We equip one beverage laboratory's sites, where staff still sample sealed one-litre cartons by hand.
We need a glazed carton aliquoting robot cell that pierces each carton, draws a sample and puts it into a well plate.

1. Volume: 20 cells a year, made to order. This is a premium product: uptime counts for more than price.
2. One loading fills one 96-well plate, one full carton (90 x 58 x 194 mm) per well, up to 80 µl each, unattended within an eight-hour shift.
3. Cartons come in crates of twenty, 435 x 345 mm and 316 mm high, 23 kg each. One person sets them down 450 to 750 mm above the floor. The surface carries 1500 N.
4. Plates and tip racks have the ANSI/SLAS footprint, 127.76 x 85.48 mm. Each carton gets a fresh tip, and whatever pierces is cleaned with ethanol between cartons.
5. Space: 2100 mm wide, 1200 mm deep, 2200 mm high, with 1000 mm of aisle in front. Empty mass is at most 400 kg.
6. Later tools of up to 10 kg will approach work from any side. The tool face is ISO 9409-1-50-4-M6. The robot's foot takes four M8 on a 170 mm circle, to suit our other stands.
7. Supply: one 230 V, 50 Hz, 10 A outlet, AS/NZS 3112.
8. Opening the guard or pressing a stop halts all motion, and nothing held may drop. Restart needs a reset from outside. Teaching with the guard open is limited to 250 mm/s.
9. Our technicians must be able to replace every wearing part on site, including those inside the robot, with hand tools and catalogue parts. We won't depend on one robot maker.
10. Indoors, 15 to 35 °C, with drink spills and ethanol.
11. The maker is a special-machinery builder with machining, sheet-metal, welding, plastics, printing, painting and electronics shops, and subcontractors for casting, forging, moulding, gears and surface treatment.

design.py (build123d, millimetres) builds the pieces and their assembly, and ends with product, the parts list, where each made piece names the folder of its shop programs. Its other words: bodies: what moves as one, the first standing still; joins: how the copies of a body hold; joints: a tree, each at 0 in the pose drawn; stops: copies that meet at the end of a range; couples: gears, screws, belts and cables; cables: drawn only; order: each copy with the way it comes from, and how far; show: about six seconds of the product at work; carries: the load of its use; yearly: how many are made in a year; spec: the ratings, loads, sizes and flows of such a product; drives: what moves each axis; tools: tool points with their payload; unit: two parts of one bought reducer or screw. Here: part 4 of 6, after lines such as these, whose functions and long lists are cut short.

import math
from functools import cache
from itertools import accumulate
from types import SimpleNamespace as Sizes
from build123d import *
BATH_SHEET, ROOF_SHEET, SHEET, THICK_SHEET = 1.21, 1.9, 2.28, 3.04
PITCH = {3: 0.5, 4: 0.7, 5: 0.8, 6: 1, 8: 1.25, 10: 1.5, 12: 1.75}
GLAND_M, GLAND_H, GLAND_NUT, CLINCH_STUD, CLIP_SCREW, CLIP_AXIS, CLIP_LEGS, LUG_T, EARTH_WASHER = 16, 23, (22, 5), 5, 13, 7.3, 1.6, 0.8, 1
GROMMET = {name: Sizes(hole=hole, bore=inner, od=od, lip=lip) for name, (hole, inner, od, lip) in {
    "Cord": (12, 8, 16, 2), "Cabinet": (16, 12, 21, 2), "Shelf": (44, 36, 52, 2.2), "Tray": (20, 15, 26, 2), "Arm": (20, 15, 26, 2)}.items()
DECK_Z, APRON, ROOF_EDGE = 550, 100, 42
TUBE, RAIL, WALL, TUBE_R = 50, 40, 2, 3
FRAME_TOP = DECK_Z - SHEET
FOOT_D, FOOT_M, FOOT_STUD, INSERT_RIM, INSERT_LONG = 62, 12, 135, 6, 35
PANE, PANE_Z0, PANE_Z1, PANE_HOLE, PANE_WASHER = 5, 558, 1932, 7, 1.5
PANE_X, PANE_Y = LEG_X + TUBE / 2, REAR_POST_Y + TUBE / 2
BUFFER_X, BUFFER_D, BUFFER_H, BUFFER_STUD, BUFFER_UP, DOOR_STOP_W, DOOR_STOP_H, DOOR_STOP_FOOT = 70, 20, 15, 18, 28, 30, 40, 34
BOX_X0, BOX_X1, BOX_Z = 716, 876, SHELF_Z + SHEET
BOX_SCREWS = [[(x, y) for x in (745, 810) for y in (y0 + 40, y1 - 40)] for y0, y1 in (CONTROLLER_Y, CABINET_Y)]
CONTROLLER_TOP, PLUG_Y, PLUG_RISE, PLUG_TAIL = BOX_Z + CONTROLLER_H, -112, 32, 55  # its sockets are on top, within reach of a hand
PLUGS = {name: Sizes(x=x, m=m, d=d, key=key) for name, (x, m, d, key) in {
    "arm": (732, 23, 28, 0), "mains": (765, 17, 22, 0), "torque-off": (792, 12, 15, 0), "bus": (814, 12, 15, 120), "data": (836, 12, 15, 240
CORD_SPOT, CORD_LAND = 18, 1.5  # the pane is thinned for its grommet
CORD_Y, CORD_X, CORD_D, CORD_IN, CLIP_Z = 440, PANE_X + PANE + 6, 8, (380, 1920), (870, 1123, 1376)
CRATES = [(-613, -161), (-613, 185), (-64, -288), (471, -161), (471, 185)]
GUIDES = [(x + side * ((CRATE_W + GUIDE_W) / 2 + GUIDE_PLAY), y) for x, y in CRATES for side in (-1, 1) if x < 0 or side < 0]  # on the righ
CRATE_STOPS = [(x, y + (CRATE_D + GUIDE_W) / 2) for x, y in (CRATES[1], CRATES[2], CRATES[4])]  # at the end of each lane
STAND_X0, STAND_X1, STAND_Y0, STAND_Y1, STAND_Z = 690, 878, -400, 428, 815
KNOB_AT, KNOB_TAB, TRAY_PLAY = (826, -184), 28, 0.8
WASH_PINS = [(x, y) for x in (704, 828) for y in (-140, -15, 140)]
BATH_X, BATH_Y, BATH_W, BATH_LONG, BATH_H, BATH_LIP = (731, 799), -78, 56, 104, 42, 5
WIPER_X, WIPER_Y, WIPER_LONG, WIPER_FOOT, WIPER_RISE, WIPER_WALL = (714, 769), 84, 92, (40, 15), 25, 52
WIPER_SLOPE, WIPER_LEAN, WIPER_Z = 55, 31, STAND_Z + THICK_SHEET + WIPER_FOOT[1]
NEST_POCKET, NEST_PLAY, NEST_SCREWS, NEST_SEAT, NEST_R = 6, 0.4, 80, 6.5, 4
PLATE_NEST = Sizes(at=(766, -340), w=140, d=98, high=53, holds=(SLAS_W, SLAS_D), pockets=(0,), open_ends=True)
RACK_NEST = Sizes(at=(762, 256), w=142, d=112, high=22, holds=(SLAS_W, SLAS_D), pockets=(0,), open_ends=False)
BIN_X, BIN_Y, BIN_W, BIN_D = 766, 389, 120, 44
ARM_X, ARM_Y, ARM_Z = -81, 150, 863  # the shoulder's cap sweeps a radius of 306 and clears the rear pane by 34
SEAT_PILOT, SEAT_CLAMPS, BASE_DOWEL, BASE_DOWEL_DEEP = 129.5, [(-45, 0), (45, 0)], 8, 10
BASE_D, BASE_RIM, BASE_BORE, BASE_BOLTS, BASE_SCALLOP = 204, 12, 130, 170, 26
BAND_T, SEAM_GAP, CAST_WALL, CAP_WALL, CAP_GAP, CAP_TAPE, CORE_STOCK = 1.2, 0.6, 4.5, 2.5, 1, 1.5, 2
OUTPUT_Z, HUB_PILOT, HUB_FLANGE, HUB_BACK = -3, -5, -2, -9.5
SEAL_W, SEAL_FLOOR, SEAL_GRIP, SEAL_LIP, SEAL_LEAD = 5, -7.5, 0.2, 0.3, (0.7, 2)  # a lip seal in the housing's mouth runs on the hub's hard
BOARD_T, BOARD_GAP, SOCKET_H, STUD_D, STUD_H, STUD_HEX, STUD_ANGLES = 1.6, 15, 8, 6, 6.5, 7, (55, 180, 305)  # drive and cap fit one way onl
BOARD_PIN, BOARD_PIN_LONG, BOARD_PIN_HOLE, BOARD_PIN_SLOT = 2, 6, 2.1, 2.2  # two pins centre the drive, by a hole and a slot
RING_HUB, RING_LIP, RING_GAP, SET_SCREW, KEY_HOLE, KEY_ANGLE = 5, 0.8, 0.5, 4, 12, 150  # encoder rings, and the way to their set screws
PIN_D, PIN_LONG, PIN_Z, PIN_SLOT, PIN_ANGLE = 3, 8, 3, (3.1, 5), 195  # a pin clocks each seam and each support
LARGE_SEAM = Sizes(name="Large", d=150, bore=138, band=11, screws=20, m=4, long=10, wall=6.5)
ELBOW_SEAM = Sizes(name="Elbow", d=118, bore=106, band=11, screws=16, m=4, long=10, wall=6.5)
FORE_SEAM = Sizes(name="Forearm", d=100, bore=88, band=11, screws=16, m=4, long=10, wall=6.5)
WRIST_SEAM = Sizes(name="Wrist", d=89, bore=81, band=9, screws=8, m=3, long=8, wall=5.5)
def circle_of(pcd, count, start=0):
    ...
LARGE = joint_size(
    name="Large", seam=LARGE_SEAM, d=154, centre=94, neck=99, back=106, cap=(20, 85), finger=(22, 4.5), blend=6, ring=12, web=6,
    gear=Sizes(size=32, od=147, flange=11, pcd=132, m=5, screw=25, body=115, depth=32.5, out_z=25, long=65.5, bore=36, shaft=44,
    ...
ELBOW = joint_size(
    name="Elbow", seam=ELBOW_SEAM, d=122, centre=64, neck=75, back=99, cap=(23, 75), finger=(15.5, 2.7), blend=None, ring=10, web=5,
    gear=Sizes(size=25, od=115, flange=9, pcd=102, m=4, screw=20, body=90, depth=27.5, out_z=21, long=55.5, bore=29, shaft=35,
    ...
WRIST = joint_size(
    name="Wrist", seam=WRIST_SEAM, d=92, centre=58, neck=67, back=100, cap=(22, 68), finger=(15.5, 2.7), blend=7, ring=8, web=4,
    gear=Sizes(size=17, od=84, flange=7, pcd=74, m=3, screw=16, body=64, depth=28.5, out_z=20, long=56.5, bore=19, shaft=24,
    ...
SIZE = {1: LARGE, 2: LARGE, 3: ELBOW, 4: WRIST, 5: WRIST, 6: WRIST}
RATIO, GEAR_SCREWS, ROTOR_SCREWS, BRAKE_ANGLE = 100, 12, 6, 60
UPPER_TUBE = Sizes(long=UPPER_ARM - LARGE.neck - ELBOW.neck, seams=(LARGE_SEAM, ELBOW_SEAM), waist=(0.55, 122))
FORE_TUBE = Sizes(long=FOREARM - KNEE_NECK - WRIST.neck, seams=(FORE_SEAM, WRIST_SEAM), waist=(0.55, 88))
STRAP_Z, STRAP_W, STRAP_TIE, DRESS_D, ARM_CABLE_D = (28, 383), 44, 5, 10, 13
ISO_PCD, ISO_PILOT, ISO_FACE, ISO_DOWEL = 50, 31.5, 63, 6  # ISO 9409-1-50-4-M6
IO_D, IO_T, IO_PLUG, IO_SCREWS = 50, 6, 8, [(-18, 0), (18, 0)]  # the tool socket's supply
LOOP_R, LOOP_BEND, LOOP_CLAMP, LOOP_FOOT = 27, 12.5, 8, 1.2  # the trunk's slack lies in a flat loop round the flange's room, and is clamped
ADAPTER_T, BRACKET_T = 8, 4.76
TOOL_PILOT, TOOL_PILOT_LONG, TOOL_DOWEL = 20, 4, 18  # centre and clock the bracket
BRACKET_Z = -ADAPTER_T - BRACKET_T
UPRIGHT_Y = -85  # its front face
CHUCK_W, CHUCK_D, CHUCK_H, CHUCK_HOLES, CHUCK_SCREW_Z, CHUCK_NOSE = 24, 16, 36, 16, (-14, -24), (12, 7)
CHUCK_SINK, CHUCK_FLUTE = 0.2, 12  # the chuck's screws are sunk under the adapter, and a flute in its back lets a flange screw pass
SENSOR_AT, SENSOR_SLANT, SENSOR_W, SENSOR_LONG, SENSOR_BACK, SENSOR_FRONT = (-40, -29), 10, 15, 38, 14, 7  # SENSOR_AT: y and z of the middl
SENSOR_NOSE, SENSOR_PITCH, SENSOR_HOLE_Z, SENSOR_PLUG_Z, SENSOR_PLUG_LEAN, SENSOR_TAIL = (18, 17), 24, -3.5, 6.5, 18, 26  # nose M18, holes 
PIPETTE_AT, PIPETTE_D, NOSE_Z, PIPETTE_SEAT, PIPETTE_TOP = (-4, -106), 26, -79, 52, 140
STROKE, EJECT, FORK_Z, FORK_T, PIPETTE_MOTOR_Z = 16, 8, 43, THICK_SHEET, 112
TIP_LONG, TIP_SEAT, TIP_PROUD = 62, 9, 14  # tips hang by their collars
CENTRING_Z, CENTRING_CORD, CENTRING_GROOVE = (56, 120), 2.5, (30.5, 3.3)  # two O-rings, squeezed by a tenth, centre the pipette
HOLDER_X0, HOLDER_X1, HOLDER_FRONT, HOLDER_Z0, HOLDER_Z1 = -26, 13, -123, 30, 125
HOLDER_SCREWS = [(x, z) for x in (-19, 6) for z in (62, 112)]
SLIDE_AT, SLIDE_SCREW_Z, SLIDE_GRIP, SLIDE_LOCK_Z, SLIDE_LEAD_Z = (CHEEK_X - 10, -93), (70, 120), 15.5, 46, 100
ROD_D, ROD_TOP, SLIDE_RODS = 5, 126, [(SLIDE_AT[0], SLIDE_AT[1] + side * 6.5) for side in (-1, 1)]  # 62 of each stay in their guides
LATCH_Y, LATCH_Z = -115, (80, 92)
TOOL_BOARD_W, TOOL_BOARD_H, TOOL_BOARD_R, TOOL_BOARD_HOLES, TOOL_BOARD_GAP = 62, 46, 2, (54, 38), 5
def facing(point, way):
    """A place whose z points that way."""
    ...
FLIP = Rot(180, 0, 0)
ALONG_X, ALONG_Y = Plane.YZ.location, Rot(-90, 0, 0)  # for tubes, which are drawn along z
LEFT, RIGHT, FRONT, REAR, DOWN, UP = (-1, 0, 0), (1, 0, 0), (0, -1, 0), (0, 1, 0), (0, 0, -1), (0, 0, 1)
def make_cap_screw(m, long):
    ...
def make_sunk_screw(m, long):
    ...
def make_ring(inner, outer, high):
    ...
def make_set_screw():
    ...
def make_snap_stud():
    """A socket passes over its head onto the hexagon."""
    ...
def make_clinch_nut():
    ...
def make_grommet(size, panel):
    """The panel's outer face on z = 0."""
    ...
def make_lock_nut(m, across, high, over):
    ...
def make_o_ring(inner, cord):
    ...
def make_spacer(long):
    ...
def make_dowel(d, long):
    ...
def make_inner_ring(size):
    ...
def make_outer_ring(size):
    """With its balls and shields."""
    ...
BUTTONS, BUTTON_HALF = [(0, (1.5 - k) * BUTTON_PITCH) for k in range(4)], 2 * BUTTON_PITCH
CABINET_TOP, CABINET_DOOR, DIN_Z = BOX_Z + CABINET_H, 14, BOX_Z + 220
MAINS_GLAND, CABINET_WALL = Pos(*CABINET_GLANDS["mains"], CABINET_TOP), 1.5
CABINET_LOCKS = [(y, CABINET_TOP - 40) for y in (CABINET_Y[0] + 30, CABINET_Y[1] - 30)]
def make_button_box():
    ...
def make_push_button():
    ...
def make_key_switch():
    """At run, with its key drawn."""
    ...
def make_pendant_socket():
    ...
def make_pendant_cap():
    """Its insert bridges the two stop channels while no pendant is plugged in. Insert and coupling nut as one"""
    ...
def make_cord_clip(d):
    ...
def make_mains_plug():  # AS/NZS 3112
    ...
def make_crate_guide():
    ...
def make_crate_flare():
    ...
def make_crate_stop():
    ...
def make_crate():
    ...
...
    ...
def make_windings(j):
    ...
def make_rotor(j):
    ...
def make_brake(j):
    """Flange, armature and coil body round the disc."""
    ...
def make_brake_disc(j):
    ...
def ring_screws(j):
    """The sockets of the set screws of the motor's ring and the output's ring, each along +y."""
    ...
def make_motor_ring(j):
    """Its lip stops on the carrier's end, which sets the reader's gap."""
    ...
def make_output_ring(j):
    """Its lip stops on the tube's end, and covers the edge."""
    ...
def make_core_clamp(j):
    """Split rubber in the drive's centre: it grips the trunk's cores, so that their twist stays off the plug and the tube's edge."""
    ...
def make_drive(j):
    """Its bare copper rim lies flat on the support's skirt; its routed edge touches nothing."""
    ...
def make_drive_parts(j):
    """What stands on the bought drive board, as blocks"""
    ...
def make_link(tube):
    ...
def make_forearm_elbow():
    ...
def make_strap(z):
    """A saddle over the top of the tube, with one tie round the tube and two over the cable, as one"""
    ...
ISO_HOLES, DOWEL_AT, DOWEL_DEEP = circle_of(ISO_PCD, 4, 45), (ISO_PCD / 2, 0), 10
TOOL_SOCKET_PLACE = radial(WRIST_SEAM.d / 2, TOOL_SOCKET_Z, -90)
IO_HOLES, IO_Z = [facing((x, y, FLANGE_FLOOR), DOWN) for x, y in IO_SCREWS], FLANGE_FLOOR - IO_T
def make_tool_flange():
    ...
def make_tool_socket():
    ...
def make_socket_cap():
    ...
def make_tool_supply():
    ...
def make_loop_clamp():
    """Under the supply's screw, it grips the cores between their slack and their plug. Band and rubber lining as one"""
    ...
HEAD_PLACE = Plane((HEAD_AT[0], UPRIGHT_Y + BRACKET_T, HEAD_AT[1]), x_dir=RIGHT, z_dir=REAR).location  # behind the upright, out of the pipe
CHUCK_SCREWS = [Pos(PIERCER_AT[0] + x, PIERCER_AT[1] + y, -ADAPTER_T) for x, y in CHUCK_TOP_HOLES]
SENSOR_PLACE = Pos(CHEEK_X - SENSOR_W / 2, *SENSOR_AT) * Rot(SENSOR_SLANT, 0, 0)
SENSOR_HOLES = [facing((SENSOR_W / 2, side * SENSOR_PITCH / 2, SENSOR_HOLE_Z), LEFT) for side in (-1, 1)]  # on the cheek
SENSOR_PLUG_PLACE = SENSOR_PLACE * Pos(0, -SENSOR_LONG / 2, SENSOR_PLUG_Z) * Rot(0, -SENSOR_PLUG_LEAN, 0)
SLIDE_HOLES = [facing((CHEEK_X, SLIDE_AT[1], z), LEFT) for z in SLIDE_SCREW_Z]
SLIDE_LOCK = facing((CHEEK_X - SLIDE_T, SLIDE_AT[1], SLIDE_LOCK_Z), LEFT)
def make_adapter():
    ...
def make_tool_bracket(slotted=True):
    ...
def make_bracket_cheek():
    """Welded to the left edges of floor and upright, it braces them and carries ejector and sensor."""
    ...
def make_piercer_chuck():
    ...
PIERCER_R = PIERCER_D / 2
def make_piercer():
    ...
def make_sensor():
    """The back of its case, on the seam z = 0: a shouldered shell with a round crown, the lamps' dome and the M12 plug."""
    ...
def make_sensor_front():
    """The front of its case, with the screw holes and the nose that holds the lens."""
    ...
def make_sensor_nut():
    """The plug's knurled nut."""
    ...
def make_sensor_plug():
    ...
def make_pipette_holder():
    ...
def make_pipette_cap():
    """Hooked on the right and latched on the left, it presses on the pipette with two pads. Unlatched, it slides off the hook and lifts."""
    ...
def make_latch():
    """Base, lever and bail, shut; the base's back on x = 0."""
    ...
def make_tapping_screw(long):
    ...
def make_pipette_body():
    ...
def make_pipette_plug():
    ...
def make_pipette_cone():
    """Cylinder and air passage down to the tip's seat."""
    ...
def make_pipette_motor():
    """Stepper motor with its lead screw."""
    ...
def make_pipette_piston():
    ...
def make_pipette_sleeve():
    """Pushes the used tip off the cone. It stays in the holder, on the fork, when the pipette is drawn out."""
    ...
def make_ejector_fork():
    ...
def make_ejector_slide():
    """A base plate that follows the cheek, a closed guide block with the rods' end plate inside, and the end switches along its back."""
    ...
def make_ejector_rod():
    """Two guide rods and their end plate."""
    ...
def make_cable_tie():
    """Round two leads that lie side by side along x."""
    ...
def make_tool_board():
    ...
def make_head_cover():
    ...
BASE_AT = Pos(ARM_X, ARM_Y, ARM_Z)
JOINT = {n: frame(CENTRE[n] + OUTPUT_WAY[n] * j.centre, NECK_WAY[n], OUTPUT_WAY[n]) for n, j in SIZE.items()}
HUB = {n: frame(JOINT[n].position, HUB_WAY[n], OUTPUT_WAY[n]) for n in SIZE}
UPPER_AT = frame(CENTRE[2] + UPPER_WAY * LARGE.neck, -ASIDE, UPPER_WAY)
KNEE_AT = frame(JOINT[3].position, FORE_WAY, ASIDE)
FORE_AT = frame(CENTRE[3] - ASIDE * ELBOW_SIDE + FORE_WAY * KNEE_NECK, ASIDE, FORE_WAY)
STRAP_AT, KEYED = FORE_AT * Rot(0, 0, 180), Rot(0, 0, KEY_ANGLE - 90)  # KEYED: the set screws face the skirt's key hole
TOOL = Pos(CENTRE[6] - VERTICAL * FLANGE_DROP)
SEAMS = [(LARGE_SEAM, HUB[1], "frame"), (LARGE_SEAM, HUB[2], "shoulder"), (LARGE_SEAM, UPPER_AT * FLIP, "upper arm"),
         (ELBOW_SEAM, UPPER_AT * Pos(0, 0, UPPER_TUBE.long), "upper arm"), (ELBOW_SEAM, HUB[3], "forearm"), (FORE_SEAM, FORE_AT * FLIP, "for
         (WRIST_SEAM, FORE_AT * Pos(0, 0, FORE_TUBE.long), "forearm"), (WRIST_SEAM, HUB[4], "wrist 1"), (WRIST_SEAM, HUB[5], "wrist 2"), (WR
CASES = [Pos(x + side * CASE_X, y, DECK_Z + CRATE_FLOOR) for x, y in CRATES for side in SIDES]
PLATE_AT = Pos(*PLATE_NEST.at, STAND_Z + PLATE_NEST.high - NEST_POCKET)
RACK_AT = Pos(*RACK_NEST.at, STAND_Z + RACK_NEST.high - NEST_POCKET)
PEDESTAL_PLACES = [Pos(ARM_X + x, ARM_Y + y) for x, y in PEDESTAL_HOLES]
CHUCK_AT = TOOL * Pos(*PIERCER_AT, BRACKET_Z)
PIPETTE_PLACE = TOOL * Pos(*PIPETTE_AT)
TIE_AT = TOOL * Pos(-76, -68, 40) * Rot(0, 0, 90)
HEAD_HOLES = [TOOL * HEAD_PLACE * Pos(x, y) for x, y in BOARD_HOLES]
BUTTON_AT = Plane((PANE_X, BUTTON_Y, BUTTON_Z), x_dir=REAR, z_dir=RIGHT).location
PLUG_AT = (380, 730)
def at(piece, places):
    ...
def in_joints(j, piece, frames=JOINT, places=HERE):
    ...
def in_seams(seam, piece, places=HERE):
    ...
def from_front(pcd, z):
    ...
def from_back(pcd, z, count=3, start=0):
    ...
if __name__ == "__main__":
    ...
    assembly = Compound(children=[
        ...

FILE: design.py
        BUTTON_AT * make_button_box(),  # Button box-1
        BUTTON_AT * Pos(*BUTTONS[0], PANE) * make_push_button(),  # Reset button-1
        BUTTON_AT * Pos(*BUTTONS[1], PANE) * make_push_button(),  # Start button-1
        BUTTON_AT * Pos(*BUTTONS[2], PANE) * make_key_switch(),  # Mode switch-1
        BUTTON_AT * Pos(*BUTTONS[3], PANE) * make_pendant_socket(),  # Pendant socket-1
        BUTTON_AT * Pos(*BUTTONS[3], PANE) * make_pendant_cap(),  # Pendant cap-1
        *at(make_cord_clip(CORD_D), [Pos(PANE_X + PANE, CORD_Y, z) for z in CLIP_Z]),  # Cord clip
        facing((PANE_X + CORD_LAND, *CORD_IN), RIGHT) * make_grommet(GROMMET["Cord"], CORD_LAND),  # Cord grommet-1
        Pos(*PLUG_AT) * make_mains_plug(),  # Mains plug-1
        *at(make_crate_guide(), [Pos(x, y, DECK_Z) for x, y in GUIDES]),  # Crate guide
        *at(make_crate_stop(), [Pos(x, y, DECK_Z) for x, y in CRATE_STOPS]),  # Crate stop
        Pos(STAND_X0, STAND_Y0, DECK_Z) * make_crate_flare(),  # Crate flare-1
        *at(make_crate(), [Pos(x, y, DECK_Z) for x, y in CRATES]),  # Crate
        *at(make_cartons(), CASES),  # Cartons
        *at(make_carton_caps(), CASES),  # Carton caps
        Location() * make_stand(),  # Stand-1
        Pos(STAND_X0, 0) * ALONG_X * make_stand_side(),  # Stand side-1
        *at(make_clinch_nut(), [facing((x, y, STAND_Z - SHEET), DOWN) for x, y in WASH_PINS + NEST_PLACES]),  # Clinch nut
        *at(make_cap_screw(5, 6), [Pos(x, y, STAND_Z) for x, y in WASH_PINS]),  # Tray pin
        Pos(0, 0, STAND_Z) * make_wash_tray(),  # Wash tray-1
        Pos(*KNOB_AT, STAND_Z + THICK_SHEET) * make_knob(),  # Tray knob-1
        *at(make_bath_shell(), [Pos(x, BATH_Y, STAND_Z) for x in BATH_X]),  # Bath shell
        *at(make_bath_side(), [Pos(x + dx, BATH_Y, STAND_Z) * ALONG_X for x in BATH_X for dx in (-BATH_W / 2, BATH_W / 2 - BATH_SHEET)]),  # Bath side
        *at(make_wiper_foot(), [Pos(x, WIPER_Y, WIPER_Z - WIPER_FOOT[1] / 2) * ALONG_Y for x in WIPER_X]),  # Wiper foot
        *at(make_wiper_cheek(), [Pos(x, WIPER_Y, WIPER_Z) * Rot(0, 0, turned) for x in WIPER_X for turned in (0, 180)]),  # Wiper cheek
        *at(make_sponge(), [Pos(x, WIPER_Y, WIPER_Z) for x in WIPER_X]),  # Sponge
        Pos(*PLATE_NEST.at, STAND_Z) * make_nest(PLATE_NEST),  # Plate nest-1
        Pos(*RACK_NEST.at, STAND_Z) * make_nest(RACK_NEST),  # Rack nest-1
        *at(make_cap_screw(5, 12), [Pos(x, y, STAND_Z + NEST_SEAT) for x, y in NEST_PLACES]),  # Nest screw
        PLATE_AT * make_well_plate(),  # Well plate-1
        RACK_AT * make_tip_rack(),  # Tip rack-1
        RACK_AT * make_tip_wafer(),  # Tip wafer-1
        RACK_AT * make_tips(),  # Tips-1
        RACK_AT * make_tip_lid(),  # Tip lid-1
        Pos(BIN_X, BIN_Y, STAND_Z) * make_tip_bin(),  # Tip bin-1
        Pos(ARM_X, ARM_Y, DECK_Z) * make_pedestal_foot(),  # Pedestal foot-1
        Pos(ARM_X, ARM_Y) * make_pedestal_tube(),  # Pedestal tube-1
        Pos(ARM_X, ARM_Y, PEDESTAL_Z[1]) * make_pedestal_top(),  # Pedestal top-1
        Pos(ARM_X, ARM_Y) * VENT_PLACE * make_vent(),  # Pedestal vent-1
        *at(make_cap_screw(10, 80), [place * Pos(0, 0, PEDESTAL_Z[0] + 2) for place in PEDESTAL_PLACES]),  # Pedestal bolt
        *at(make_ring(10.5, 20, 2), [place * Pos(0, 0, z) for z in (PEDESTAL_Z[0], FRAME_TOP - TUBE - 2) for place in PEDESTAL_PLACES]),  # Pedestal washer
        *at(make_lock_nut(10, 16, 8.4, 11.4), [place * Pos(0, 0, FRAME_TOP - TUBE - 2) * FLIP for place in PEDESTAL_PLACES]),  # Pedestal nut
        BASE_AT * make_base(),  # Base-1
        *at(make_cap_screw(8, 20), [BASE_AT * Pos(x, y, BASE_RIM) for x, y in BASE_HOLES]),  # Base bolt
        *at(make_dowel(BASE_DOWEL, 16), [BASE_AT * Pos(x, y, -8) for x, y in BASE_DOWELS]),  # Base dowel
        BASE_AT * SOCKET_PLACE * make_base_socket(),  # Base socket-1
        BASE_AT * SOCKET_PLACE * make_base_plug(),  # Base plug-1
        UPPER_AT * make_link(UPPER_TUBE),  # Upper arm tube-1
        KNEE_AT * make_forearm_elbow(),  # Forearm elbow-1
        FORE_AT * make_link(FORE_TUBE),  # Forearm tube-1
        STRAP_AT * make_strap(STRAP_Z[0]),  # Elbow strap-1
        STRAP_AT * make_strap(STRAP_Z[1]),  # Wrist strap-1
        HUB[6] * make_tool_flange(),  # Tool flange-1
        HUB[6] * TOOL_SOCKET_PLACE * make_tool_socket(),  # Tool socket-1
        HUB[6] * TOOL_SOCKET_PLACE * make_socket_cap(),  # Socket cap-1
        HUB[6] * make_tool_supply(),  # Tool supply-1
        HUB[6] * make_loop_clamp(),  # Loop clamp-1
        *at(make_cap_screw(3, 12), [HUB[6] * place * Pos(0, 0, IO_T + under) for place, under in zip(IO_HOLES, (LOOP_FOOT, 0))]),  # Supply screw
        *in_joints(LARGE, make_housing(LARGE)),  # Large housing
        *in_joints(LARGE, make_cap(LARGE)),  # Large cap
        *in_joints(LARGE, make_cap_tape(LARGE)),  # Large cap tape
        *in_joints(LARGE, make_support(LARGE)),  # Large support
        *in_joints(LARGE, make_carrier(LARGE), JOINT, [KEYED]),  # Large carrier
        *in_joints(LARGE, make_hub(LARGE), HUB),  # Large hub
        *in_joints(LARGE, make_cable_tube(LARGE), HUB),  # Large cable tube
        *in_joints(LARGE, make_seal(LARGE), JOINT, [Pos(0, 0, SEAL_FLOOR)]),  # Large seal
        *in_joints(LARGE, make_reducer(LARGE)),  # Large reducer
        *in_joints(LARGE, make_reducer_output(LARGE), HUB),  # Large reducer output
        *in_joints(LARGE, make_wave_generator(LARGE)),  # Large wave generator
        *in_joints(LARGE, make_stator(LARGE)),  # Large stator
        *in_joints(LARGE, make_windings(LARGE)),  # Large windings
        *in_joints(LARGE, make_rotor(LARGE)),  # Large rotor
        *in_joints(LARGE, make_outer_ring(LARGE.bearing), JOINT, [Pos(0, 0, LARGE.wall_front) * FLIP]),  # Large rear bearing outer ring
        *in_joints(LARGE, make_inner_ring(LARGE.bearing), JOINT, [Pos(0, 0, LARGE.wall_front) * FLIP]),  # Large rear bearing inner ring
        *in_joints(LARGE, make_outer_ring(LARGE.tube_bearing), JOINT, [Pos(0, 0, LARGE.tube_seat) * FLIP]),  # Large tube bearing outer ring
        *in_joints(LARGE, make_inner_ring(LARGE.tube_bearing), JOINT, [Pos(0, 0, LARGE.tube_seat) * FLIP]),  # Large tube bearing inner ring
        *in_joints(LARGE, make_bearing_clip(LARGE), JOINT, [Pos(0, 0, LARGE.tube_seat)]),  # Large bearing clip
        *in_joints(LARGE, make_brake(LARGE)),  # Large brake
        *in_joints(LARGE, make_brake_disc(LARGE), JOINT, [KEYED]),  # Large brake disc
        *in_joints(LARGE, make_motor_ring(LARGE), JOINT, [KEYED]),  # Large motor encoder ring
        *in_joints(LARGE, make_output_ring(LARGE), JOINT, [KEYED]),  # Large output encoder ring
        *in_joints(LARGE, make_set_screw(), JOINT, [KEYED * ring_screws(LARGE)[0]]),  # Large motor ring screw
        *in_joints(LARGE, make_set_screw(), JOINT, [KEYED * ring_screws(LARGE)[1]]),  # Large output ring screw
        *in_joints(LARGE, make_drive(LARGE)),  # Large drive board
        *in_joints(LARGE, make_drive_parts(LARGE)),  # Large drive parts
        *in_joints(LARGE, make_cap_screw(LARGE.gear.m, LARGE.gear.screw), JOINT, from_front(LARGE.gear.pcd, LARGE.seat + LARGE.gear.flange)),  # Large reducer screw
        *in_joints(LARGE, make_cap_screw(LARGE.gear.out_m, LARGE.gear.out_screw), HUB, from_front(LARGE.gear.out_pcd, LARGE.web_face)),  # Large hub screw
        *in_joints(LARGE, make_cap_screw(LARGE.gear.in_m, LARGE.carrier + 4), JOINT, from_back(LARGE.gear.in_pcd, LARGE.input - LARGE.carrier, ROTOR_SCREWS)),  # Large rotor screw
        *in_joints(LARGE, make_cap_screw(LARGE.brake.m, LARGE.brake.screw), JOINT, from_back(LARGE.brake.pcd, LARGE.brake_back, 3, BRAKE_ANGLE)),  # Large brake screw
        *in_joints(LARGE, make_dowel(PIN_D, PIN_LONG), JOINT, from_back(LARGE.gear.pcd, LARGE.shoulder + PIN_Z, 1, PIN_ANGLE)),  # Large support pin
        *in_joints(LARGE, make_dowel(BOARD_PIN, BOARD_PIN_LONG), JOINT, [Pos(x, y, LARGE.board - BOARD_T) for x, y in LARGE.board_pins]),  # Large board pin
        *in_joints(LARGE, make_core_clamp(LARGE)),  # Large core clamp
        *in_joints(LARGE, make_snap_stud(), JOINT, [Pos(x, y, LARGE.board - BOARD_T) * FLIP for x, y in LARGE.studs]),  # Large cap stud
        *in_joints(ELBOW, make_housing(ELBOW)),  # Elbow housing
        *in_joints(ELBOW, make_cap(ELBOW)),  # Elbow cap
        *in_joints(ELBOW, make_cap_tape(ELBOW)),  # Elbow cap tape
        *in_joints(ELBOW, make_support(ELBOW)),  # Elbow support
        *in_joints(ELBOW, make_carrier(ELBOW), JOINT, [KEYED]),  # Elbow carrier
        *in_joints(ELBOW, make_hub(ELBOW), HUB),  # Elbow hub
        *in_joints(ELBOW, make_cable_tube(ELBOW), HUB),  # Elbow cable tube
        *in_joints(ELBOW, make_seal(ELBOW), JOINT, [Pos(0, 0, SEAL_FLOOR)]),  # Elbow seal
        *in_joints(ELBOW, make_reducer(ELBOW)),  # Elbow reducer
        *in_joints(ELBOW, make_reducer_output(ELBOW), HUB),  # Elbow reducer output
        *in_joints(ELBOW, make_wave_generator(ELBOW)),  # Elbow wave generator
        *in_joints(ELBOW, make_stator(ELBOW)),  # Elbow stator
        *in_joints(ELBOW, make_windings(ELBOW)),  # Elbow windings
        *in_joints(ELBOW, make_rotor(ELBOW)),  # Elbow rotor
        *in_joints(ELBOW, make_outer_ring(ELBOW.bearing), JOINT, [Pos(0, 0, ELBOW.wall_front) * FLIP]),  # Elbow rear bearing outer ring
        *in_joints(ELBOW, make_inner_ring(ELBOW.bearing), JOINT, [Pos(0, 0, ELBOW.wall_front) * FLIP]),  # Elbow rear bearing inner ring
        *in_joints(ELBOW, make_outer_ring(ELBOW.tube_bearing), JOINT, [Pos(0, 0, ELBOW.tube_seat) * FLIP]),  # Elbow tube bearing outer ring
        *in_joints(ELBOW, make_inner_ring(ELBOW.tube_bearing), JOINT, [Pos(0, 0, ELBOW.tube_seat) * FLIP]),  # Elbow tube bearing inner ring
        *in_joints(ELBOW, make_bearing_clip(ELBOW), JOINT, [Pos(0, 0, ELBOW.tube_seat)]),  # Elbow bearing clip
        *in_joints(ELBOW, make_brake(ELBOW)),  # Elbow brake
        *in_joints(ELBOW, make_brake_disc(ELBOW), JOINT, [KEYED]),  # Elbow brake disc
        *in_joints(ELBOW, make_motor_ring(ELBOW), JOINT, [KEYED]),  # Elbow motor encoder ring
        *in_joints(ELBOW, make_output_ring(ELBOW), JOINT, [KEYED]),  # Elbow output encoder ring
        *in_joints(ELBOW, make_set_screw(), JOINT, [KEYED * ring_screws(ELBOW)[0]]),  # Elbow motor ring screw
        *in_joints(ELBOW, make_set_screw(), JOINT, [KEYED * ring_screws(ELBOW)[1]]),  # Elbow output ring screw
        *in_joints(ELBOW, make_drive(ELBOW)),  # Elbow drive board
        *in_joints(ELBOW, make_drive_parts(ELBOW)),  # Elbow drive parts
        *in_joints(ELBOW, make_cap_screw(ELBOW.gear.m, ELBOW.gear.screw), JOINT, from_front(ELBOW.gear.pcd, ELBOW.seat + ELBOW.gear.flange)),  # Elbow reducer screw

        *in_joints(ELBOW, make_cap_screw(ELBOW.gear.out_m, ELBOW.gear.out_screw), HUB, from_front(ELBOW.gear.out_pcd, ELBOW.web_face)),  # Elbow hub screw
        *in_joints(ELBOW, make_cap_screw(ELBOW.gear.in_m, ELBOW.carrier + 4), JOINT, from_back(ELBOW.gear.in_pcd, ELBOW.input - ELBOW.carrier, ROTOR_SCREWS)),  # Elbow rotor screw
        *in_joints(ELBOW, make_cap_screw(ELBOW.brake.m, ELBOW.brake.screw), JOINT, from_back(ELBOW.brake.pcd, ELBOW.brake_back, 3, BRAKE_ANGLE)),  # Elbow brake screw
        *in_joints(ELBOW, make_dowel(PIN_D, PIN_LONG), JOINT, from_back(ELBOW.gear.pcd, ELBOW.shoulder + PIN_Z, 1, PIN_ANGLE)),  # Elbow support pin
        *in_joints(ELBOW, make_dowel(BOARD_PIN, BOARD_PIN_LONG), JOINT, [Pos(x, y, ELBOW.board - BOARD_T) for x, y in ELBOW.board_pins]),  # Elbow board pin
        *in_joints(ELBOW, make_core_clamp(ELBOW)),  # Elbow core clamp
        *in_joints(ELBOW, make_snap_stud(), JOINT, [Pos(x, y, ELBOW.board - BOARD_T) * FLIP for x, y in ELBOW.studs]),  # Elbow cap stud
        *in_joints(WRIST, make_housing(WRIST)),  # Wrist housing
        *in_joints(WRIST, make_cap(WRIST)),  # Wrist cap
        *in_joints(WRIST, make_cap_tape(WRIST)),  # Wrist cap tape
        *in_joints(WRIST, make_support(WRIST)),  # Wrist support
        *in_joints(WRIST, make_carrier(WRIST), JOINT, [KEYED]),  # Wrist carrier
        *in_joints(WRIST, make_hub(WRIST), HUB),  # Wrist hub
        *in_joints(WRIST, make_cable_tube(WRIST), HUB),  # Wrist cable tube
        *in_joints(WRIST, make_seal(WRIST), JOINT, [Pos(0, 0, SEAL_FLOOR)]),  # Wrist seal
        *in_joints(WRIST, make_reducer(WRIST)),  # Wrist reducer
        *in_joints(WRIST, make_reducer_output(WRIST), HUB),  # Wrist reducer output
        *in_joints(WRIST, make_wave_generator(WRIST)),  # Wrist wave generator
        *in_joints(WRIST, make_stator(WRIST)),  # Wrist stator
        *in_joints(WRIST, make_windings(WRIST)),  # Wrist windings
        *in_joints(WRIST, make_rotor(WRIST)),  # Wrist rotor
        *in_joints(WRIST, make_outer_ring(WRIST.bearing), JOINT, [Pos(0, 0, WRIST.wall_front) * FLIP]),  # Wrist rear bearing outer ring
        *in_joints(WRIST, make_inner_ring(WRIST.bearing), JOINT, [Pos(0, 0, WRIST.wall_front) * FLIP]),  # Wrist rear bearing inner ring
        *in_joints(WRIST, make_outer_ring(WRIST.tube_bearing), JOINT, [Pos(0, 0, WRIST.tube_seat) * FLIP]),  # Wrist tube bearing outer ring
        *in_joints(WRIST, make_inner_ring(WRIST.tube_bearing), JOINT, [Pos(0, 0, WRIST.tube_seat) * FLIP]),  # Wrist tube bearing inner ring
        *in_joints(WRIST, make_bearing_clip(WRIST), JOINT, [Pos(0, 0, WRIST.tube_seat)]),  # Wrist bearing clip
        *in_joints(WRIST, make_brake(WRIST)),  # Wrist brake
        *in_joints(WRIST, make_brake_disc(WRIST), JOINT, [KEYED]),  # Wrist brake disc
        *in_joints(WRIST, make_motor_ring(WRIST), JOINT, [KEYED]),  # Wrist motor encoder ring
        *in_joints(WRIST, make_output_ring(WRIST), JOINT, [KEYED]),  # Wrist output encoder ring
        *in_joints(WRIST, make_set_screw(), JOINT, [KEYED * ring_screws(WRIST)[0]]),  # Wrist motor ring screw
        *in_joints(WRIST, make_set_screw(), JOINT, [KEYED * ring_screws(WRIST)[1]]),  # Wrist output ring screw
        *in_joints(WRIST, make_drive(WRIST)),  # Wrist drive board
        *in_joints(WRIST, make_drive_parts(WRIST)),  # Wrist drive parts
        *in_joints(WRIST, make_cap_screw(WRIST.gear.m, WRIST.gear.screw), JOINT, from_front(WRIST.gear.pcd, WRIST.seat + WRIST.gear.flange)),  # Wrist reducer screw
        *in_joints(WRIST, make_cap_screw(WRIST.gear.out_m, WRIST.gear.out_screw), HUB, from_front(WRIST.gear.out_pcd, WRIST.web_face)),  # Wrist hub screw
        *in_joints(WRIST, make_cap_screw(WRIST.gear.in_m, WRIST.carrier + 4), JOINT, from_back(WRIST.gear.in_pcd, WRIST.input - WRIST.carrier, ROTOR_SCREWS)),  # Wrist rotor screw
        *in_joints(WRIST, make_cap_screw(WRIST.brake.m, WRIST.brake.screw), JOINT, from_back(WRIST.brake.pcd, WRIST.brake_back, 3, BRAKE_ANGLE)),  # Wrist brake screw
        *in_joints(WRIST, make_dowel(PIN_D, PIN_LONG), JOINT, from_back(WRIST.gear.pcd, WRIST.shoulder + PIN_Z, 1, PIN_ANGLE)),  # Wrist support pin
        *in_joints(WRIST, make_dowel(BOARD_PIN, BOARD_PIN_LONG), JOINT, [Pos(x, y, WRIST.board - BOARD_T) for x, y in WRIST.board_pins]),  # Wrist board pin
        *in_joints(WRIST, make_core_clamp(WRIST)),  # Wrist core clamp
        *in_joints(WRIST, make_snap_stud(), JOINT, [Pos(x, y, WRIST.board - BOARD_T) * FLIP for x, y in WRIST.studs]),  # Wrist cap stud
        *in_seams(LARGE_SEAM, make_band(LARGE_SEAM)),  # Large band
        *in_seams(LARGE_SEAM, make_sunk_screw(LARGE_SEAM.m, LARGE_SEAM.long), seam_places(LARGE_SEAM)),  # Large seam screw
        *in_seams(ELBOW_SEAM, make_band(ELBOW_SEAM)),  # Elbow band
        *in_seams(ELBOW_SEAM, make_sunk_screw(ELBOW_SEAM.m, ELBOW_SEAM.long), seam_places(ELBOW_SEAM)),  # Elbow seam screw
        *in_seams(FORE_SEAM, make_band(FORE_SEAM)),  # Forearm band
        *in_seams(FORE_SEAM, make_sunk_screw(FORE_SEAM.m, FORE_SEAM.long), seam_places(FORE_SEAM)),  # Forearm seam screw
        *in_seams(WRIST_SEAM, make_band(WRIST_SEAM)),  # Wrist band
        *in_seams(WRIST_SEAM, make_sunk_screw(WRIST_SEAM.m, WRIST_SEAM.long), seam_places(WRIST_SEAM)),  # Wrist seam screw
        *at(make_dowel(PIN_D, PIN_LONG), [where * pin_place(seam) * FLIP for seam, where, body in SEAMS]),  # Seam pin
        TOOL * make_adapter(),  # Adapter-1
        TOOL * Pos(*DOWEL_AT, 6 - TOOL_DOWEL) * make_dowel(ISO_DOWEL, TOOL_DOWEL),  # Dowel-1
        TOOL * make_tool_bracket(),  # Tool bracket-1
        TOOL * make_bracket_cheek(),  # Bracket cheek-1
        *at(make_cap_screw(6, 20), [TOOL * facing((x, y, BRACKET_Z), DOWN) for x, y in ISO_HOLES]),  # Tool screw
        CHUCK_AT * make_piercer_chuck(),  # Piercer chuck-1
        CHUCK_AT * make_piercer(),  # Piercer-1
        *at(make_sunk_screw(4, 10), [TOOL * place * Pos(0, 0, -CHUCK_SINK) for place in CHUCK_SCREWS]),  # Chuck screw
        *at(make_cap_screw(4, 10), [CHUCK_AT * facing((0, -PIERCER_R - 10, z), FRONT) for z in CHUCK_SCREW_Z]),  # Piercer screw
        TOOL * SENSOR_PLACE * make_sensor(),  # Carton sensor-1
        TOOL * SENSOR_PLACE * make_sensor_front(),  # Sensor front-1
        TOOL * SENSOR_PLUG_PLACE * make_sensor_nut(),  # Sensor plug nut-1
        TOOL * SENSOR_PLUG_PLACE * make_sensor_plug(),  # Sensor plug-1
        *at(make_cap_screw(3, 16), [TOOL * SENSOR_PLACE * place * Pos(0, 0, SENSOR_W - 3) for place in SENSOR_HOLES]),  # Sensor screw
        TOOL * make_pipette_holder(),  # Pipette holder-1
        *at(make_tapping_screw(13), [TOOL * facing((x, UPRIGHT_Y + BRACKET_T, z), REAR) for x, z in HOLDER_SCREWS]),  # Holder screw
        *at(make_o_ring(CENTRING_GROOVE[0] - 2 * CENTRING_CORD, CENTRING_CORD), [PIPETTE_PLACE * Pos(0, 0, z) for z in CENTRING_Z]),  # Centring ring
        PIPETTE_PLACE * make_pipette_body(),  # Pipette body-1
        PIPETTE_PLACE * make_pipette_cone(),  # Pipette cone-1
        PIPETTE_PLACE * make_pipette_motor(),  # Pipette motor-1
        PIPETTE_PLACE * make_pipette_piston(),  # Pipette piston-1
        PIPETTE_PLACE * make_pipette_sleeve(),  # Pipette sleeve-1
        TOOL * make_pipette_cap(),  # Pipette cap-1
        PIPETTE_PLACE * Pos(0, 0, PIPETTE_TOP) * make_pipette_plug(),  # Pipette plug-1
        TIE_AT * make_cable_tie(),  # Cable tie-1
        TOOL * Pos(HOLDER_X0, LATCH_Y) * make_latch(),  # Toggle latch-1
        *at(make_tapping_screw(9.5), [TOOL * facing((HOLDER_X0 - 1, LATCH_Y, z), LEFT) for z in LATCH_Z]),  # Latch screw
        TOOL * make_ejector_slide(),  # Ejector slide-1
        TOOL * make_ejector_rod(),  # Ejector rod-1
        TOOL * Pos(0, 0, FORK_Z) * make_ejector_fork(),  # Ejector fork-1
        *at(make_cap_screw(3, 8), [TOOL * facing((x, y, FORK_Z), DOWN) for x, y in SLIDE_RODS]),  # Fork screw
        *at(make_cap_screw(3, 20), [TOOL * place * Pos(0, 0, SLIDE_GRIP) for place in SLIDE_HOLES]),  # Slide screw
        TOOL * SLIDE_LOCK * make_ring(5.3, 10, 1),  # Stroke washer-1
        TOOL * SLIDE_LOCK * Pos(0, 0, 1) * make_cap_screw(5, 6),  # Stroke screw-1
        *at(make_spacer(TOOL_BOARD_GAP), HEAD_HOLES),  # Board spacer
        TOOL * HEAD_PLACE * Pos(0, 0, TOOL_BOARD_GAP) * make_tool_board(),  # Tool board-1
        TOOL * HEAD_PLACE * make_head_cover(),  # Head cover-1
        *at(make_cap_screw(3, 20), [place * Pos(0, 0, TOOL_BOARD_GAP + BOARD_T + 10) for place in HEAD_HOLES]),  # Head screw
    ])


# ================================================================ product
STAINLESS, CAST, BAR = "stainless steel 304", "aluminium A356", "aluminium 6061-T6"
BRUSHED, GREY, WHITE, BLUE, BLACK = "stainless steel", "#b4b6bc paint", "#ecebe8 paint", "#173f9a plastic", "black plastic"


def made(name, material, finish, **more):
    return {name: {"folder": name.lower().replace(" ", "_"), "material": material, "finish": finish, **more}}


def bought(name, what, material=None, finish=None, grams=None, **more):
    return {name: {"bought": what, **{k: v for k, v in (("material", material), ("finish", finish), ("grams", grams)) if v}, **more}}


def thread(d, start, end, male=False, pitch=None):
    return {"male": male, "d": d, "pitch": pitch or PITCH[d], "from": list(start), "to": list(end)}


def threads(d, points, z0, z1):
    return [thread(d, (x, y, z0), (x, y, z1)) for x, y in points]


def many(name, last, first=1):
    return [f"{name}-{k}" for k in range(first, last + 1)]


def share(name, k, count):
    """The k-th set (from 0) of count copies."""
    return many(name, (k + 1) * count, k * count + 1)


PER_JOINT = {"reducer screw": GEAR_SCREWS, "hub screw": GEAR_SCREWS, "rotor screw": ROTOR_SCREWS, "brake screw": 3, "cap stud": 3, "board pin": 2}


def of(n, *kinds):
    """The copies of these kinds in joint n."""
    k = sum(SIZE[m] is SIZE[n] for m in range(1, n))
    return [name for kind in kinds for name in share(f"{SIZE[n].name} {kind}", k, PER_JOINT.get(kind, 1))]


def of_seam(i):
    """The screws of a seam, then its band."""
    seam = SEAMS[i][0]
    k = sum(kind is seam for kind, where, body in SEAMS[:i])
    return share(f"{seam.name} seam screw", k, seam.screws) + share(f"{seam.name} band", k, 1)


def way(place, direction=UP):
    return [round(v, 6) for v in (place * Pos(*direction)).position - place.position]


def spot(place, point=(0, 0, 0)):
    return [round(v, 3) for v in (place * Pos(*point)).position]


def joint_pieces(j):
    n, g, m, b, dark = j.name, j.gear, j.motor, j.brake, j is WRIST
    reducer = f"strain wave reducer for a robot joint, high-torque series, size {g.size}, {RATIO}:1, hollow shaft {g.bore}, crossed roller output, flange {g.od}, "
    reducer += "{} N m at 2000 rpm, {} on average, {} repeated peak".format(*g.torque)
    motor = f"frameless torque motor {m.od} x {m.stack}, bore {m.bore}, {m.torque} N m, wound for {m.rpm} rpm at 48 V, {m.amps} A"
    brake = f"slim spring-applied brake {b.torque} N m, 24 V, hollow, {b.od} x {b.t}"
    drive = f"hollow servo drive 48 V, {math.ceil(m.amps)} A, {math.ceil(2 * m.amps)} A peak, with brake output, torque-off and two encoder readers, cooled through its rim" + ", 25 A fuse for the wrists" * (j is ELBOW)
    rings = {f"{kind} bearing {ring} ring": "ball bearing {} x {} x {}, shielded, clearance C3".format(*size) for kind, size in (("rear", j.bearing), ("tube", j.tube_bearing)) for ring in ("outer", "inner")}
    screws = {"reducer": (g.m, g.screw), "hub": (g.out_m, g.out_screw), "rotor": (g.in_m, j.carrier + 4), "brake": (b.m, b.screw)}
    return {
        **made(f"{n} housing", CAST, WHITE if dark else GREY), **made(f"{n} cap", "PA12", "#a9abb0 plastic" if dark else "#f4f3f1 plastic"),
        **made(f"{n} support", BAR, "aluminium"), **made(f"{n} carrier", "aluminium 7075-T6", "aluminium"),
        **made(f"{n} hub", "aluminium 7075-T6", "grey aluminium"), **made(f"{n} cable tube", STAINLESS, BRUSHED),
        **bought(f"{n} seal", f"slim rotary shaft seal {j.seal[0]} x {j.seal[1]} x {SEAL_W}, springless lip, FKM, packed with food-grade H1 grease", "rubber FKM", "black rubber", j.seal[0] / 7),
        **bought(f"{n} bearing clip", f"spiral retaining ring for a bore of {j.tube_bearing[1]}, DIN 472 groove {j.clip.groove} x {j.clip.slot}", "spring steel", "blackened steel", flexible=True),
        **bought(f"{n} cap tape", f"self-adhesive EPDM foam tape 4 x {CAP_TAPE}, for a rim of {j.d}", "foam", "#a9abb0 rubber"),
        **bought(f"{n} reducer", reducer, "alloy steel", "grey steel", g.grams[0]),
        **bought(f"{n} reducer output", reducer, "bearing steel", "bright steel", g.grams[1], threads=threads(g.out_m, circle_of(g.out_pcd, GEAR_SCREWS), OUTPUT_Z, OUTPUT_Z - 1.5 * g.out_m)),
        **bought(f"{n} wave generator", reducer, "alloy steel", "bright steel", g.grams[2], threads=threads(g.in_m, circle_of(g.in_pcd, ROTOR_SCREWS), j.input, j.input + 4.5)),
        **bought(f"{n} stator", motor, "laminated silicon steel", "steel", m.grams[0]), **bought(f"{n} windings", motor, "copper, potted", "copper", m.grams[1]),
        **bought(f"{n} rotor", motor, "steel ring with neodymium magnets", "nickel", m.grams[2]),
        **{f"{n} {kind}": {"bought": what, "material": "bearing steel", "finish": "ground steel"} for kind, what in rings.items()},
        **bought(f"{n} brake", brake, "steel", "blackened steel", b.grams[0]),
        **bought(f"{n} brake disc", brake, "steel", "grey steel", b.grams[1]),
        **{f"{n} {kind} encoder ring": {"bought": f"magnetic encoder ring with set-screw hub, bore {inner}, absolute {bits} bit", "material": "stainless steel 430", "finish": "blackened steel",
                                        "threads": [thread(3, (0, inner / 2, place.position.Z), (0, j.bearing[0] / 2 + 4, place.position.Z))]}
           for (kind, inner, bits), place in zip((("motor", j.bearing[0], 17), ("output", j.tube, 20)), ring_screws(j))},
        **{f"{n} {kind} ring screw": {"bought": f"ISO4026 M3x{SET_SCREW}"} for kind in ("motor", "output")},
        **bought(f"{n} drive board", drive, "FR4", "green", j.board_r), **bought(f"{n} drive parts", drive, "electronic parts", BLACK, j.board_r),
        **bought(f"{n} support pin", f"ISO2338 {PIN_D}x{PIN_LONG}"), **bought(f"{n} board pin", f"ISO2338 {BOARD_PIN}x{BOARD_PIN_LONG}"),
        **bought(f"{n} core clamp", f"split rubber grommet with strain relief for three cores, hole {j.tube_bore + 3:g}", "rubber silicone", "black rubber", flexible=True),
        **bought(f"{n} cap stud", f"snap stud M3, double-cone head {STUD_D}, hexagon {STUD_HEX}", "brass", "nickel", 2, threads=[thread(3, (0, 0, 0), (0, 0, -5), True)]),
        **{f"{n} {kind} screw": {"bought": f"ISO4762 M{size}x{long}"} for kind, (size, long) in screws.items()}}


PIPETTE = f"electronic pipette module 100 ul with M8 socket, stepper and lead screw, 24 V, stroke {STROKE}"
EJECTOR = f"miniature twin-rod guided linear actuator 24 V, 30 N, 3 N m on its end plate, stroke {EJECT}, enclosed, with end switches that a screw locks"
SENSOR, SENSOR_PLUG = "photoelectric distance sensor 24 V, nose 18, M12 plug", "angled cable socket M12, 4 pins"
BUFFER = f"rubber buffer with stud {BUFFER_D} x {BUFFER_H}, M6 x {BUFFER_STUD}, 55 Shore A, 105 N/mm"
CABINET = "steel enclosure 400 x 400 x 160 with door and TS 35 rail"
CARTONS, TIPS = "case of ten 1 L cartons", f"rack of 96 pipette tips 200 ul with hinged lid, {TIP_LONG} long, ANSI/SLAS footprint"

PIECES = {name: entry for part in [
    *[made(name, STAINLESS, BRUSHED) for name in (
        "Leg", "Long beam", "Cross beam", "Pedestal beam", "Spine", "Crush sleeve", "Column", "Floor plate", "Brace", "Side rail", "Left web", "Right web", "Deck", "Front post", "Rear post",
        "Front top beam", "Rear top beam", "Side top beam", "Roof", "Shelf", "Cable tray", "Cable duct", "Hinge stile", "Handle stile", "Stile cap", "Door rail", "Crate guide", "Crate stop", "Stand",
        "Stand side", "Wash tray", "Wiper foot", "Wiper cheek", "Pedestal foot", "Pedestal tube", "Pedestal top", "Tool bracket", "Piercer chuck", "Ejector fork",
        "Bracket cheek", "Pane rail", "Crate flare", "Door stop")],
    *[made(name, "stainless steel 316", BRUSHED) for name in ("Bath shell", "Bath side", "Piercer")],
    *[made(name, "PC", "clear") for name in ("Door pane", "Left pane", "Right pane", "Rear pane")],
    *[made(name, "acetal (POM)", BLACK) for name in ("Plate nest", "Rack nest")],
    made("Base", BAR, GREY), made("Upper arm tube", CAST, GREY), made("Forearm elbow", CAST, WHITE), made("Forearm tube", CAST, WHITE),
    made("Tool flange", BAR, "#c9cbce paint"), made("Adapter", BAR, "aluminium"), made("Tool board", "FR4", "green"),
    made("Pipette holder", "PA12", "#2b2b2e plastic"), made("Pipette cap", "PA12", "#2b2b2e plastic"),
    made("Head cover", "PA12", "#8d9199 plastic"),
    *[joint_pieces(j) for j in (LARGE, ELBOW, WRIST)],
    *[made(f"{s.name} band", "PA12", BLUE, flexible=True) | bought(f"{s.name} seam screw", f"ISO10642 M{s.m}x{s.long}") for s in (LARGE_SEAM, ELBOW_SEAM, FORE_SEAM, WRIST_SEAM)],
    *[bought(name, f"ISO4762 {size}", finish=BRUSHED) for name, size in {
        "Handle screw": "M5x25", "Magnet screw": "M5x16", "Switch screw": "M5x16", "Light screw": "M5x16", "Cabinet screw": "M5x16", "Box screw": "M6x10", "Tray pin": "M5x6",
        "Nest screw": "M5x12", "Pedestal bolt": "M10x80", "Base bolt": "M8x20", "Tool screw": "M6x20", "Piercer screw": "M4x10", "Sensor screw": "M3x16",
        "Fork screw": "M3x8", "Slide screw": "M3x20", "Stroke screw": "M5x6", "Head screw": "M3x20", "Supply screw": "M3x12"}.items()],
    bought("Pane screw", "ISO7380 M5x16", finish=BRUSHED), bought("Rear pane screw", "ISO7380 M5x25", finish=BRUSHED), bought("Chuck screw", "ISO10642 M4x10", finish=BRUSHED),
    bought("Holder screw", "TAPPING 2.9x13"), bought("Latch screw", "TAPPING 2.9x9.5"), bought("Dowel", f"ISO2338 {ISO_DOWEL}x{TOOL_DOWEL}"),
    bought("Seam pin", f"ISO2338 {PIN_D}x{PIN_LONG}"), bought("Base dowel", f"ISO2338 {BASE_DOWEL}x16"),
    bought("Foot nut", "ISO4035 M12"), bought("Pedestal nut", "ISO7040 M10"), bought("Stud nut", "ISO7040 M5", finish=BRUSHED), bought("Pedestal washer", "ISO7089 M10"),
    bought("Pane washer", "plastic washer M5, 5.3 x 20 x 1.5, wide, nylon", "PA6", "white plastic"), bought("Board spacer", "spacer sleeve 3.2 x 6 x 5, nylon", "PA6", "white plastic"),
    bought("Rivet nut", "knurled rivet nut M5, flush head, hole 7, stainless", STAINLESS, BRUSHED, 1.5, threads=[thread(5, (0, 0, -3.5), (0, 0, -9.4))]),
    bought("Clinch nut", "CLINCH M5", finish=BRUSHED), bought("Clinch stud", "STUD M5x12", finish=BRUSHED),  # both of the hardened kind for stainless sheet
    *[bought(f"{name} grommet", f"rubber grommet for a {g.hole} mm hole, {g.hole} x {g.bore}, {panel} mm panel", "rubber EPDM", "black rubber", flexible=True)
      for (name, g), panel in zip(GROMMET.items(), (CORD_LAND, CABINET_WALL, WALL, WALL, CABINET_WALL))],
    bought("Gland", "nylon gland M16 x 1.5 with seal and dome nut, for cables of 4.5 to 10, IP68", "PA6", BLACK, 6.4, threads=[thread(GLAND_M, (0, 0, 0), (0, 0, -7), True, 1.5)]),
    bought("Gland nut", "locknut M16 x 1.5, nylon, hexagon 22, 5 thick", "PA6", BLACK, 1.3, threads=[thread(GLAND_M, (0, 0, 0), (0, 0, 5), pitch=1.5)]),
    bought("Roof clip", "P-clip 10 mm, band 12 wide, rubber-lined stainless, M5", STAINLESS, BRUSHED, 6.5),
    *[bought(f"{name} washer", "ISO7089 M5", finish=BRUSHED) for name in ("Earth", "Stroke")], bought("Earth lug", "crimp ring terminal M5, blue, 1.5-2.5 mm2", "copper, tinned", "tin", 0.85),
    bought("Lead clip", "self-adhesive cable clip for 5 mm cord", "PA6", "#77787a plastic", 6),
    bought("Centring ring", f"ORING {CENTRING_GROOVE[0] - 2 * CENTRING_CORD:g}x{CENTRING_CORD}", "rubber EPDM", "black rubber"),
    bought("Levelling foot", "stainless levelling foot M12 x 115, base 62, 500 kg", STAINLESS, BRUSHED, 230, threads=[thread(FOOT_M, (0, 0, 18), (0, 0, FOOT_STUD), True)]),
    bought("Foot insert", "threaded tube insert M12 for tube 50 x 50 x 2", "PA6-GF30", BLACK, 70, threads=[thread(FOOT_M, (0, 0, -INSERT_RIM), (0, 0, INSERT_LONG - INSERT_RIM))]),
    *[bought(f"{hand} hinge {half}", f"weld-on flag hinge 104 x 12, {hand.lower()}, 45 kg a pair", STAINLESS, BRUSHED) for hand in ("Left", "Right") for half in ("pin", "eye")],
    bought("Handle", "bow handle 176, holes 150", "PA6-GF30", BLACK, 110),
    bought("Door switch", "coded safety switch for two doors, with holding magnets 30 N across 4 mm, 24 V, two channels", "PBT-GF30", "#b9bbbd plastic", 180),
    bought("Door buffer", BUFFER, "rubber", "black rubber", 4.3), bought("Buffer nut", "ISO7040 M6", finish=BRUSHED),
    bought("Buffer stud", BUFFER, STAINLESS, BRUSHED, 6.4, threads=[thread(6, (0, 0, 0), (0, 0, BUFFER_STUD), True)]),
    bought("Door magnet", "coded actuator with holding plate", "PBT-GF30", "#b9bbbd plastic", 35), bought("Strip light", "LED strip light 1200, 24 V 18 W", "PC", "white plastic", 600),
    bought("Arm controller", "arm controller 230 V to 48 V 2 kW, 80 A peak from its capacitors, with brake chopper, fieldbus, torque-off, Ethernet, and 24 V inputs for start and mode, 360 x 160 x 353",
           "steel", "#c4c6c7 paint", 13000, threads=threads(6, BOX_SCREWS[0], BOX_Z, BOX_Z + 12) + [thread(p.m, (p.x, PLUG_Y, CONTROLLER_TOP + 3), (p.x, PLUG_Y, CONTROLLER_TOP + 14), True, 1) for p in PLUGS.values()]),
    *[bought(f"{name} plug", f"angled cable plug M{plug.m}, {kind}", "zinc", "blackened steel", grams, threads=[thread(plug.m, (0, 0, 4), (0, 0, 14), pitch=1)])
      for plug, (name, kind, grams) in zip(PLUGS.values(), (
          ("Arm", "keyed, 48 V 80 A on doubled contacts", 140), ("Controller", "keyed, 250 V 16 A", 80), ("Signal", "A-coded, 30 V 2 A", 25),
          ("Bus", "B-coded, 30 V 2 A", 25), ("Data", "D-coded, for Ethernet", 25), ("Input", "4 pins, 30 V 3 A", 12)))],
    bought("Cabinet", CABINET, "steel", "#d3d5cd paint", 6000, threads=threads(6, BOX_SCREWS[1], BOX_Z, BOX_Z + 10)
           + [thread(5, (BOX_X0 + CABINET_DOOR, y, z), (BOX_X0 + CABINET_DOOR + 8, y, z)) for y, z in CABINET_LOCKS]),
    bought("Cabinet door", CABINET, "steel", "#d3d5cd paint", 2000),
    bought("Breaker", "two-pole circuit breaker 230 V 10 A with 30 mA residual-current trip, for TS 35 rail", "PA6-GF30 V0", "white plastic", 220),
    bought("Safety relay", "configurable safety relay 24 V, four inputs of two channels, five safety outputs 2 A, monitored manual reset, feedback loop, for TS 35 rail", "PC V0", "yellow plastic", 260),
    bought("Contactor", "safety contactor, breaks 48 V DC 50 A, carries 80 A for 10 s, with mirror contact and suppressed coil 24 V 5 W, for TS 35 rail", "PA6-GF30 V0", "#8d9199 plastic", 540),
    bought("Power supply", "power supply 230 V to 24 V 5 A for TS 35 rail", "aluminium", "aluminium", 600),
    bought("Terminals", "double-deck terminal blocks 2.5 mm2 for TS 35 rail, 28 ways, with earth terminals and 24 V fuses", "PA6 V0", "#8d9199 plastic", 240),
    bought("Stop box", "emergency stop contact box, 2 NC", "PC", "#f0cc10 plastic", 120, threads=[thread(22, (0, 0, 0), (0, 0, -14), pitch=1)]),
    bought("Stop button", "emergency stop button 22 mm, 40 mm head, twist release", "PA6", "#c81e1e plastic", 40, threads=[thread(22, (0, 0, 0), (0, 0, -PANE - 10), True, 1)]),
    bought("Button box", "contact box with four places of 22 mm: 1 NO for each of two buttons, 2 NO + 1 NC for a key switch, 24 V", "PC", "#77787a plastic", 150, threads=[thread(22, (x, y, 0), (x, y, -14), pitch=1) for x, y in BUTTONS]),
    *[bought(f"{name} button", f"flush push button 22 mm, {colour}", "PA6", finish, 15, threads=[thread(22, (0, 0, 0), (0, 0, -PANE - 10), True, 1)])
      for name, colour, finish in (("Reset", "blue", BLUE), ("Start", "green", "#2c7d36 plastic"))],
    bought("Mode switch", "key switch 22 mm, run and teach, the key comes out in both", "zinc", "nickel", 45, threads=[thread(22, (0, 0, 0), (0, 0, -PANE - 10), True, 1)]),
    bought("Pendant socket", "keyed hybrid panel socket 22 mm, 17 contacts, for the teach pendant: Ethernet, 24 V, and two channels each for its enabling switch and its emergency stop", "zinc", "nickel", 40,
           threads=[thread(22, (0, 0, 0), (0, 0, -PANE - 10), True, 1), thread(20, (0, 0, 5), (0, 0, 14), True, 1)]),
    bought("Pendant cap", "keyed bridging plug with coupling nut M20 for the pendant socket, two separate bridges, IP67", "PA6", BLACK, 5, threads=[thread(20, (0, 0, 6), (0, 0, 14), pitch=1)]),
    bought("Cord clip", "self-adhesive cable clip for 8 mm cord", "PA6", "#77787a plastic", 6), bought("Mains plug", "mains plug AS/NZS 3112, 250 V 10 A", "PVC", "#e8641e plastic", 45),
    bought("Crate", "stacking carton crate 435 x 345", "HDPE", "#2c7d36 plastic", 2100, prop=True),
    bought("Cartons", CARTONS, "card", "#a8cfd3 paint", 10300, prop=True), bought("Carton caps", CARTONS, "HDPE", "white plastic", 30, prop=True),
    bought("Well plate", "96-well microplate, ANSI/SLAS", "PP", "white plastic", 45, prop=True),
    bought("Tip rack", TIPS, "PP", "#14917a plastic", 50, prop=True), bought("Tips", TIPS, "PP", "#e9edf0 plastic", 18, prop=True),
    bought("Tip wafer", TIPS, "PP", "#aab4b8 plastic", 18, prop=True), bought("Tip lid", TIPS, "PP", "clear", 22, prop=True),
    bought("Tip bin", "plastic tub 120 x 44 x 140 with rim", "PP", "white plastic", 70), bought("Sponge", "cellulose sponge 15 thick, folded", "foam", "#1d9bf0 plastic", 10),
    bought("Tray knob", "mushroom knob 31 with M5 insert", "bakelite", BLACK, 14, threads=[thread(5, (0, 0, 0), (0, 0, 12))]),
    bought("Pedestal vent", "breather vent M12 with filter", "brass", "nickel", 18, threads=[thread(12, (0, 0, 0), (0, 0, -7), True, 1)]),
    bought("Base socket", "hybrid panel socket M23, thread M20, 48 V 80 A on doubled contacts, with bus and torque-off pairs", "zinc", "nickel", 70, threads=[thread(20, (0, 0, 0), (0, 0, -12), True, 1.5), thread(23, (0, 0, 8), (0, 0, 24), True, 1)]),
    bought("Base plug", "hybrid cable plug M23, 48 V 80 A on doubled contacts", "zinc", "grey steel", 130, threads=[thread(23, (0, 0, 14), (0, 0, 24), pitch=1)]),
    bought("Tool socket", "circular connector M8, 8 pins, panel, 30 V, 1.5 A", "brass", "nickel", 6, threads=[thread(8, (0, 0, 0), (0, 0, -12), True, 1), thread(8, (0, 0, 3), (0, 0, 7), True, 1)]),
    bought("Socket cap", "screw cap M8 for a panel socket, IP67", "PA6", "#c9cbce plastic", 0.5, threads=[thread(8, (0, 0, 3.3), (0, 0, 7), pitch=1)]),
    bought("Tool supply", "potted tool I/O module, 48 V to 24 V 1.5 A, fused and current-limited, with bus node", "electronic parts", BLACK, 26),
    bought("Loop clamp", "rubber-lined cable clamp for three cores side by side, M3", "PA6", BLACK, 0.7),
    *[bought(f"{name} strap", f"rubber cable saddle with its ties, for a tube of {size}", "rubber EPDM", "black rubber", 45) for name, size in (("Elbow", FORE_SEAM.d), ("Wrist", WRIST_SEAM.d))],
    bought("Carton sensor", SENSOR, "ABS", "#f2d40c plastic", 14, threads=[thread(12, (0, -SENSOR_LONG / 2, SENSOR_PLUG_Z), (0, -SENSOR_LONG / 2 - 8, SENSOR_PLUG_Z), True, 1)]),
    bought("Sensor front", SENSOR, "ABS", BLACK, 8),
    bought("Sensor plug", SENSOR_PLUG, "TPU", BLACK, 9), bought("Sensor plug nut", SENSOR_PLUG, "brass", "nickel", 5, threads=[thread(12, (0, -1, 0), (0, -8, 0), pitch=1)]),
    bought("Toggle latch", "toggle latch 80 x 16, sprung wire bail with 1.5 of take-up, stainless, 300 N", STAINLESS, BRUSHED, 18),
    bought("Pipette body", PIPETTE, "PBT-GF30", "white plastic", 24, threads=[thread(8, (0, 0, PIPETTE_TOP + 1), (0, 0, PIPETTE_TOP + 8), True, 1)]),
    bought("Pipette plug", "cable socket M8, 4 pins, 30 V, 3 A", "TPU", BLACK, 3, threads=[thread(8, (0, 0, 2), (0, 0, 8), pitch=1)]), bought("Cable tie", "cable tie 2.5, trimmed", "PA6", BLACK, 0.2),
    bought("Pipette cone", PIPETTE, "PPS-GF40", BLACK, 6), bought("Pipette motor", PIPETTE, "steel", "steel", 55),
    bought("Pipette piston", PIPETTE, "stainless steel 316", "bright steel", 12), bought("Pipette sleeve", "tip ejector sleeve for the pipette module", "PP", "white plastic", 9),
    bought("Ejector slide", EJECTOR, "aluminium", BLACK, 190, threads=[thread(5, spot(SLIDE_LOCK), spot(SLIDE_LOCK, (0, 0, -5.5)))]),
    bought("Ejector rod", EJECTOR, "stainless steel 303", "bright steel", 35, threads=threads(3, SLIDE_RODS, FORK_Z + FORK_T, FORK_Z + FORK_T + 7)),
] for name, entry in part.items()}

# ---------------------------------------------------------------- what moves as one
LINKS = ["frame", "shoulder", "upper arm", "forearm", "wrist 1", "wrist 2", "tool"]
AXES = dict(zip(SIZE, ("base", "shoulder", "elbow", "wrist 1", "wrist 2", "flange")))
HOUSED = {n: LINKS[n if n < 3 else n - 1] for n in SIZE}  # the first two housings turn on their outputs
DRIVEN = {n: LINKS[n - 1 if n < 3 else n] for n in SIZE}
BODIES = {link: [] for link in LINKS}
for n in SIZE:
    BODIES[HOUSED[n]] += of(n, "housing", "cap", "cap tape", "support", "reducer", "stator", "windings", "rear bearing outer ring", "brake", "drive board", "drive parts",
                            "seal", "reducer screw", "brake screw", "support pin", "board pin", "core clamp", "cap stud")
    BODIES[DRIVEN[n]] += of(n, "hub", "cable tube", "reducer output", "tube bearing inner ring", "output encoder ring", "output ring screw", "hub screw")
    BODIES[f"{AXES[n]} rotor"] = of(n, "wave generator", "carrier", "rotor", "rear bearing inner ring", "tube bearing outer ring", "bearing clip", "brake disc",
                                    "motor encoder ring", "motor ring screw", "rotor screw")
for i, (seam, where, body) in enumerate(SEAMS):
    BODIES[body] += [f"Seam pin-{i + 1}", *of_seam(i)]
BODIES["upper arm"] += ["Upper arm tube-1"]
BODIES["forearm"] += ["Forearm elbow-1", "Forearm tube-1", "Elbow strap-1", "Wrist strap-1"]
